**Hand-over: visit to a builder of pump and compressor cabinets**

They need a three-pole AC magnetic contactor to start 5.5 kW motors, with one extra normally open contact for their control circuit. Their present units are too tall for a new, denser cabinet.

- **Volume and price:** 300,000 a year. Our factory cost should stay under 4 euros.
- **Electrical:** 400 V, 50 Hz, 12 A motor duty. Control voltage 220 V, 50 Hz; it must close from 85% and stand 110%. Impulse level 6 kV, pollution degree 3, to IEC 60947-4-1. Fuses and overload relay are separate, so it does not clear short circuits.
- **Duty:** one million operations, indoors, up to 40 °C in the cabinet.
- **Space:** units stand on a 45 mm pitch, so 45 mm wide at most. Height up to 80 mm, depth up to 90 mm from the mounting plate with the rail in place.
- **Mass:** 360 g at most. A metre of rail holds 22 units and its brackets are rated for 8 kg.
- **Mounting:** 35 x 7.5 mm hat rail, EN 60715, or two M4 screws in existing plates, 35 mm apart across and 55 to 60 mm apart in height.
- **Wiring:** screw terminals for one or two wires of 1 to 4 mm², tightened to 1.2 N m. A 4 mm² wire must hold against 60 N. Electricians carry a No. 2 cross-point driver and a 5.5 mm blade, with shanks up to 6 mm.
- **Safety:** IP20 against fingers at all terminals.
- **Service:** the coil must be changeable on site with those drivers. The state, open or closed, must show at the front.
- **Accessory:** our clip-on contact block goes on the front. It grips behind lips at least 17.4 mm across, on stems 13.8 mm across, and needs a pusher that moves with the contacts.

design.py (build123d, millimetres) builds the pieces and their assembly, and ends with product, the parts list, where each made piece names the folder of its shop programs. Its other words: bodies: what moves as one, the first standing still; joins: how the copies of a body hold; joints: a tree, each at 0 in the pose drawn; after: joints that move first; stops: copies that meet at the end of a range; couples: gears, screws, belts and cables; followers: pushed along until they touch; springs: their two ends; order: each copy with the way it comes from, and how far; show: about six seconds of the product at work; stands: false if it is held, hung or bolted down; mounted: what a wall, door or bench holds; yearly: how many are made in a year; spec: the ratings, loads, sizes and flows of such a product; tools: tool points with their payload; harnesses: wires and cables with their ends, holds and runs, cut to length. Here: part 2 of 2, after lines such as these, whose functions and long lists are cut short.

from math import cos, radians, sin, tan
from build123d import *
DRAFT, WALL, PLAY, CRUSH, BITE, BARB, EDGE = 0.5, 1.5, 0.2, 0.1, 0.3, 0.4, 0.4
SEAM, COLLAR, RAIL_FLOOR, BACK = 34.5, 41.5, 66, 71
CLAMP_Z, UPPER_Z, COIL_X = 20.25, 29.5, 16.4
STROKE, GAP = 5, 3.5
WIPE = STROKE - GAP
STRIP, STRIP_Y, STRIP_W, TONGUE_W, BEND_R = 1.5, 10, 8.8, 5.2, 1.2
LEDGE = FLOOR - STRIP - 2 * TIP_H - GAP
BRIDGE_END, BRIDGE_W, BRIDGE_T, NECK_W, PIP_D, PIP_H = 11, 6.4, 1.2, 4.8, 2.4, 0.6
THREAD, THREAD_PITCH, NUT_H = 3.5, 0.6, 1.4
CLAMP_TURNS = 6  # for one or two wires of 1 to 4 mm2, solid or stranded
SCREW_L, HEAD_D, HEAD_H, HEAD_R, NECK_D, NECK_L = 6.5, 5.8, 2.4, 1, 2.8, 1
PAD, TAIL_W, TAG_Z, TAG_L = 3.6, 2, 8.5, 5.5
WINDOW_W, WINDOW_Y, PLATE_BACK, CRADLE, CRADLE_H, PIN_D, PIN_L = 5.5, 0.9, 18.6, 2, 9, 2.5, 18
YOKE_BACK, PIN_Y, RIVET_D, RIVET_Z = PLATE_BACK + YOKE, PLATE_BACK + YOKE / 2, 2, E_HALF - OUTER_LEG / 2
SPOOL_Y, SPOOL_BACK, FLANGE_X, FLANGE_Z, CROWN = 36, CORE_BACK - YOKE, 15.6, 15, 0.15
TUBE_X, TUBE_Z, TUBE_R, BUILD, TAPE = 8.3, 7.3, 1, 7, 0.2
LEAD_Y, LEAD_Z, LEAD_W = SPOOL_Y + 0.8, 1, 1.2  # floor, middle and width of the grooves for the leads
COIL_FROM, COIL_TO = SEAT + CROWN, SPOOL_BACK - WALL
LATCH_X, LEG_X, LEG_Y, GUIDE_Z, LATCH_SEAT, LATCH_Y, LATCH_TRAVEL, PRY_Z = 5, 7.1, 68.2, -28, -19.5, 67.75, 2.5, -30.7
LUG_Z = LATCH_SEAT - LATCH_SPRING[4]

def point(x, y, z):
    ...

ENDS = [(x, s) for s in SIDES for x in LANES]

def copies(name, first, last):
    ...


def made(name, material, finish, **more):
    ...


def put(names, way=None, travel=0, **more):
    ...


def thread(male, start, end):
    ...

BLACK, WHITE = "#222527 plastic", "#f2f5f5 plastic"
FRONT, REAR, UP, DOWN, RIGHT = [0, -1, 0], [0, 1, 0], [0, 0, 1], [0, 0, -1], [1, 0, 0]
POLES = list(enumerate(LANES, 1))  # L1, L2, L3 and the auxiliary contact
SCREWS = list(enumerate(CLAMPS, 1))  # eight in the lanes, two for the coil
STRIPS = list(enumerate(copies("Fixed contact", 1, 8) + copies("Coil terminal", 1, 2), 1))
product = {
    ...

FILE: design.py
    "pieces": {
        **made("Base", "PA6-GF30 V0", BLACK),
        **made("Housing", "PA6-GF30 V0", BLACK),
        **made("Front cover", "PA6 V0", BLACK),
        **made("Terminal guard", "PA6 V0", WHITE),
        **made("Coil guard", "PA6 V0", WHITE),
        **made("Marker tag", "PA6", "#f5f1e6 plastic"),
        **made("Carrier", "PBT-GF30 V0", "#242f80 plastic"),
        **made("Bobbin", "PBT-GF30 V0", "#1d4c9f plastic"),
        **made("Rail latch", "acetal (POM)", WHITE),
        **made("Armature", "electrical steel M400-50A", "steel"),
        **made("Core", "electrical steel M400-50A", "steel"),
        **made("Shading ring", "aluminium 1350", "aluminium", set=True),
        **made("Cushion", "rubber NBR", "black rubber"),
        **made("Winding", "copper winding", "copper"),
        **made("Coil tape", "insulation winding", "#e3c53c plastic"),
        **made("Bridge", "copper ETP", "silver"),
        **made("Contact tip", "silver contact AgNi", "silver"),
        **made("Fixed contact", "brass C260", "silver", threads=thread(False, STRIP, -NUT_H)),
        **made("Coil terminal", "brass C260", "tin", threads=thread(False, STRIP, -NUT_H)),
        **made("Clamp washer", "steel DC01", "zinc steel", set=True),
        **made("Clamp screw", "cold-heading steel C10C", "zinc steel", threads=thread(True, -NECK_L, -SCREW_L)),
        **made("Contact spring", "stainless steel 304", "stainless steel"),
        **made("Return spring", "stainless steel 304", "stainless steel"),
        **made("Latch spring", "stainless steel 304", "stainless steel"),
        "Housing screw": {"bought": "TAPPING 2.9x13"},
        "Armature pin": {"bought": "grooved pin ISO 8742 2.5 x 18", "finish": "steel", "material": "steel", "grams": 0.7},
        "Rivet": {"bought": "RIVET 2x14"},  # named by its grip; the shank is 18 long before setting
    },
    "bodies": {
        "frame": ["Base-1"],
        "carrier": ["Carrier-1", "Armature-1", "Armature pin-1", *copies("Rivet", 6, 10)],
        **{f"bridge {n}": [f"Bridge-{n}", f"Contact tip-{n + 8}", f"Contact tip-{n + 12}"] for n, _ in POLES},
        **{f"clamp {n}": [f"Clamp screw-{n}"] for n, _ in SCREWS},
        **{f"washer {n}": [f"Clamp washer-{n}"] for n, _ in SCREWS},
        "latch": ["Rail latch-1"],
    },
    "joins": [
        *[[f"Contact tip-{n}", f"Fixed contact-{n}", "weld"] for n in range(1, 9)],  # resistance welds
        *[[f"Contact tip-{n + k}", f"Bridge-{n}", "weld"] for n, _ in POLES for k in (8, 12)],
        *[[name, "Housing-1", "press"] for name in copies("Fixed contact", 1, 8)],  # held by their barbs
        *[[name, "Housing-1", "snap"] for name in ("Front cover-1", "Coil guard-1", *copies("Terminal guard", 1, 2))],
        *[[name, "Core-1", "stake"] for name in copies("Shading ring", 1, 2)],
        *[[name, "Bobbin-1", "press"] for name in copies("Coil terminal", 1, 2)],
        ["Winding-1", "Bobbin-1", "linked"],
        ["Coil tape-1", "Winding-1", "glue"],  # self-adhesive polyester
        ["Armature pin-1", "Armature-1", "press"],
        ["Marker tag-1", "Front cover-1", "press"],
        ["Rail latch-1", "Base-1", "snap"],
    ],
    "joints": [
        {"name": "pull in", "type": "slide", "on": "frame", "moves": "carrier", "at": point(0, LEDGE, 0), "axis": REAR, "range": [0, STROKE]},
        *[{"name": f"wipe {n}", "type": "slide", "on": "carrier", "moves": f"bridge {n}", "at": point(x, LEDGE, 0), "axis": REAR, "range": [-WIPE, 0]}
          for n, x in POLES],
        *[{"name": f"lift {n}", "type": "slide", "on": "frame", "moves": f"washer {n}", "at": point(*place), "axis": FRONT,
           "range": [0, THREAD_PITCH * CLAMP_TURNS]} for n, place in SCREWS],
        *[{"name": f"loosen {n}", "type": "hinge", "on": f"washer {n}", "moves": f"clamp {n}", "at": point(*place), "axis": FRONT,
           "range": [0, 360 * CLAMP_TURNS]} for n, place in SCREWS],
        {"name": "release", "type": "slide", "on": "frame", "moves": "latch", "at": point(0, LATCH_Y, LUG_Z), "axis": DOWN, "range": [0, LATCH_TRAVEL]},
    ],
    "stops": [
        {"joint": "pull in", "at": 0, "between": ["Carrier-1", "Housing-1"]},
        {"joint": "pull in", "at": STROKE, "between": ["Armature-1", "Core-1"]},
        *[{"joint": f"lift {n}", "at": 0, "between": [f"Clamp washer-{n}", strip]} for n, strip in STRIPS],
        *[{"joint": "release", "at": end, "between": ["Rail latch-1", "Base-1"]} for end in (0, LATCH_TRAVEL)],
    ],
    "couples": [{"follows": f"lift {n}", "drive": f"loosen {n}", "ratio": THREAD_PITCH / 360, "between": [strip, f"Clamp screw-{n}"]} for n, strip in STRIPS],
    "followers": [{"joint": f"wipe {n}", "between": [f"Contact tip-{n + 8}", f"Contact tip-{n}"], "toward": 1} for n, _ in POLES],
    "springs": [
        {"copy": "Return spring-1", "from": ["frame", point(0, SPOOL_Y, 0)], "to": ["carrier", point(0, YOKE_BACK, 0)]},
        *[{"copy": f"Contact spring-{n}", "from": [f"bridge {n}", point(x, LEDGE - BRIDGE_T, 0)], "to": ["carrier", point(x, WINDOW_Y, 0)]} for n, x in POLES],
        {"copy": "Latch spring-1", "from": ["frame", point(0, LATCH_Y, LUG_Z)], "to": ["latch", point(0, LATCH_Y, LATCH_SEAT)]},
    ],
    "harnesses": [{  # stranded ends, soldered to the tags; the start (A1) is laid in its groove before winding
        "name": f"Coil lead A{n}", "after": "Coil tape-1",
        "ends": {"coil": {"on": "Winding-1", "by": "lead", "at": point(s * x, y, LEAD_Z), "out": out},
                 "tag": {"on": f"Coil terminal-{n}", "by": "solder", "at": point(s * COIL_X, SPOOL_Y - TAG_L + 1.5, TAG_Z - STRIP / 2), "out": DOWN}},
        "runs": [["coil", length, point(s * COIL_X, SEAM, LEAD_Z), "tag"]],
        "wires": [[f"A{n}", "coil.1", "tag.1", "AWG30 PTFE white", 0.04]]}
        for n, s, x, y, out, length in ((1, -1, TUBE_X + 0.5, (LEAD_Y + COIL_FROM) / 2, [-1, 0, 0], 18), (2, 1, TUBE_X + BUILD - TAPE, COIL_FROM, FRONT, 11))],
    "order": [
        *[{"group": f"screw {n}", "steps": [put([f"Clamp screw-{n}"]), put([f"Clamp washer-{n}"], REAR, 10)]} for n, _ in SCREWS],
        *[{"group": f"contact {n}", "steps": [put([f"Fixed contact-{n}"]), put([f"Contact tip-{n}"], FRONT, 10), put([f"@screw {n}"], FRONT, 10)]}
          for n in range(1, 9)],
        *[{"group": f"bridge {n}", "steps": [put([f"Bridge-{n}"]), put([f"Contact tip-{n + 8}", f"Contact tip-{n + 12}"], REAR, 10)]} for n, _ in POLES],
        # The rivets are set as the sheets are stacked, before the poles are ground
        {"group": "armature", "steps": [put(["Armature-1"]), put(copies("Rivet", 6, 10), RIGHT, 20)]},
        {"group": "core", "steps": [put(["Core-1"]), put(copies("Rivet", 1, 5), RIGHT, 20), put(copies("Shading ring", 1, 2), FRONT, 10)]},
        {"group": "coil", "steps": [
            put(["Bobbin-1"]),
            put(copies("Coil terminal", 1, 2), FRONT, 20),
            put(["Winding-1"], in_place="wound"),
            put(["Coil tape-1"], in_place="wound"),
            *[put([f"@screw {n}"], FRONT, 20) for n in (9, 10)]]},
        {"group": "latch", "steps": [put(["Rail latch-1"]), put(["Latch spring-1"], DOWN, 15)]},
        {"group": "carrier", "steps": [
            put(["Carrier-1"]),
            *[put([f"@bridge {n}"], UP, 30, turn={"at": point(x + NECK_W / 2 - 1.5 * PLAY, LEDGE - BRIDGE_T - PLAY, 0), "axis": UP, "angle": 90})
              for n, x in POLES],  # a bridge goes through its window on edge and is turned flat
            put(copies("Contact spring", 1, 4), UP, 20),
            put(["@armature"], REAR, 15),
            put(["Armature pin-1"], RIGHT, 35)]},
        {"group": "head", "steps": [
            put(["Housing-1"]),
            put(["@carrier"], REAR, 55),
            *[put([f"@contact {n}"], [0, 0, s], 35) for n, (_, s) in enumerate(ENDS, 1)]]},
        put(["Base-1"]),
        put(["@latch"], path=[[0, 0, 17], [0, 15, 0]]),
        put(copies("Cushion", 1, 2), FRONT, 35),
        put(["@core"], FRONT, 35),
        put(["@coil"], FRONT, 30),
        put(["Return spring-1"], FRONT, 20),
        put(["@head"], FRONT, 30),
        put(copies("Housing screw", 1, 2), FRONT, 60),
        put(["Front cover-1"], FRONT, 25),
        put(copies("Terminal guard", 1, 2), FRONT, 20),
        put(["Coil guard-1"], UP, 15),
        put(["Marker tag-1"], FRONT, 10),
    ],
    "show": [
        *[{"move": {"pull in": to}, "seconds": 0.75} for to in (STROKE, STROKE, 0) * 2],
        *[{"move": {"release": to}, "seconds": 0.75} for to in (LATCH_TRAVEL, 0)],
    ],
    "stands": False,
    "mounted": ["Base-1"],
    "spec": {"volts": 400, "amps": 12, "hz": 50, "ka": 1, "bil_kv": 6, "watts_lost": 4, "ip": 20, "grams": 320, "size": [45, 80, 70],
             "mates": [["Base-1", "DIN foot", point(0, RAIL_FLOOR, 0), REAR]],
             "loads": [{"on": "Fixed contact-1", "newtons": 60, "way": UP}],  # pull on a wire of 4 mm2, IEC 60947-1
             "swap": {"pull": FRONT, "grip": "Housing-1", "release": "release", "live": False, "tools": True}},
}
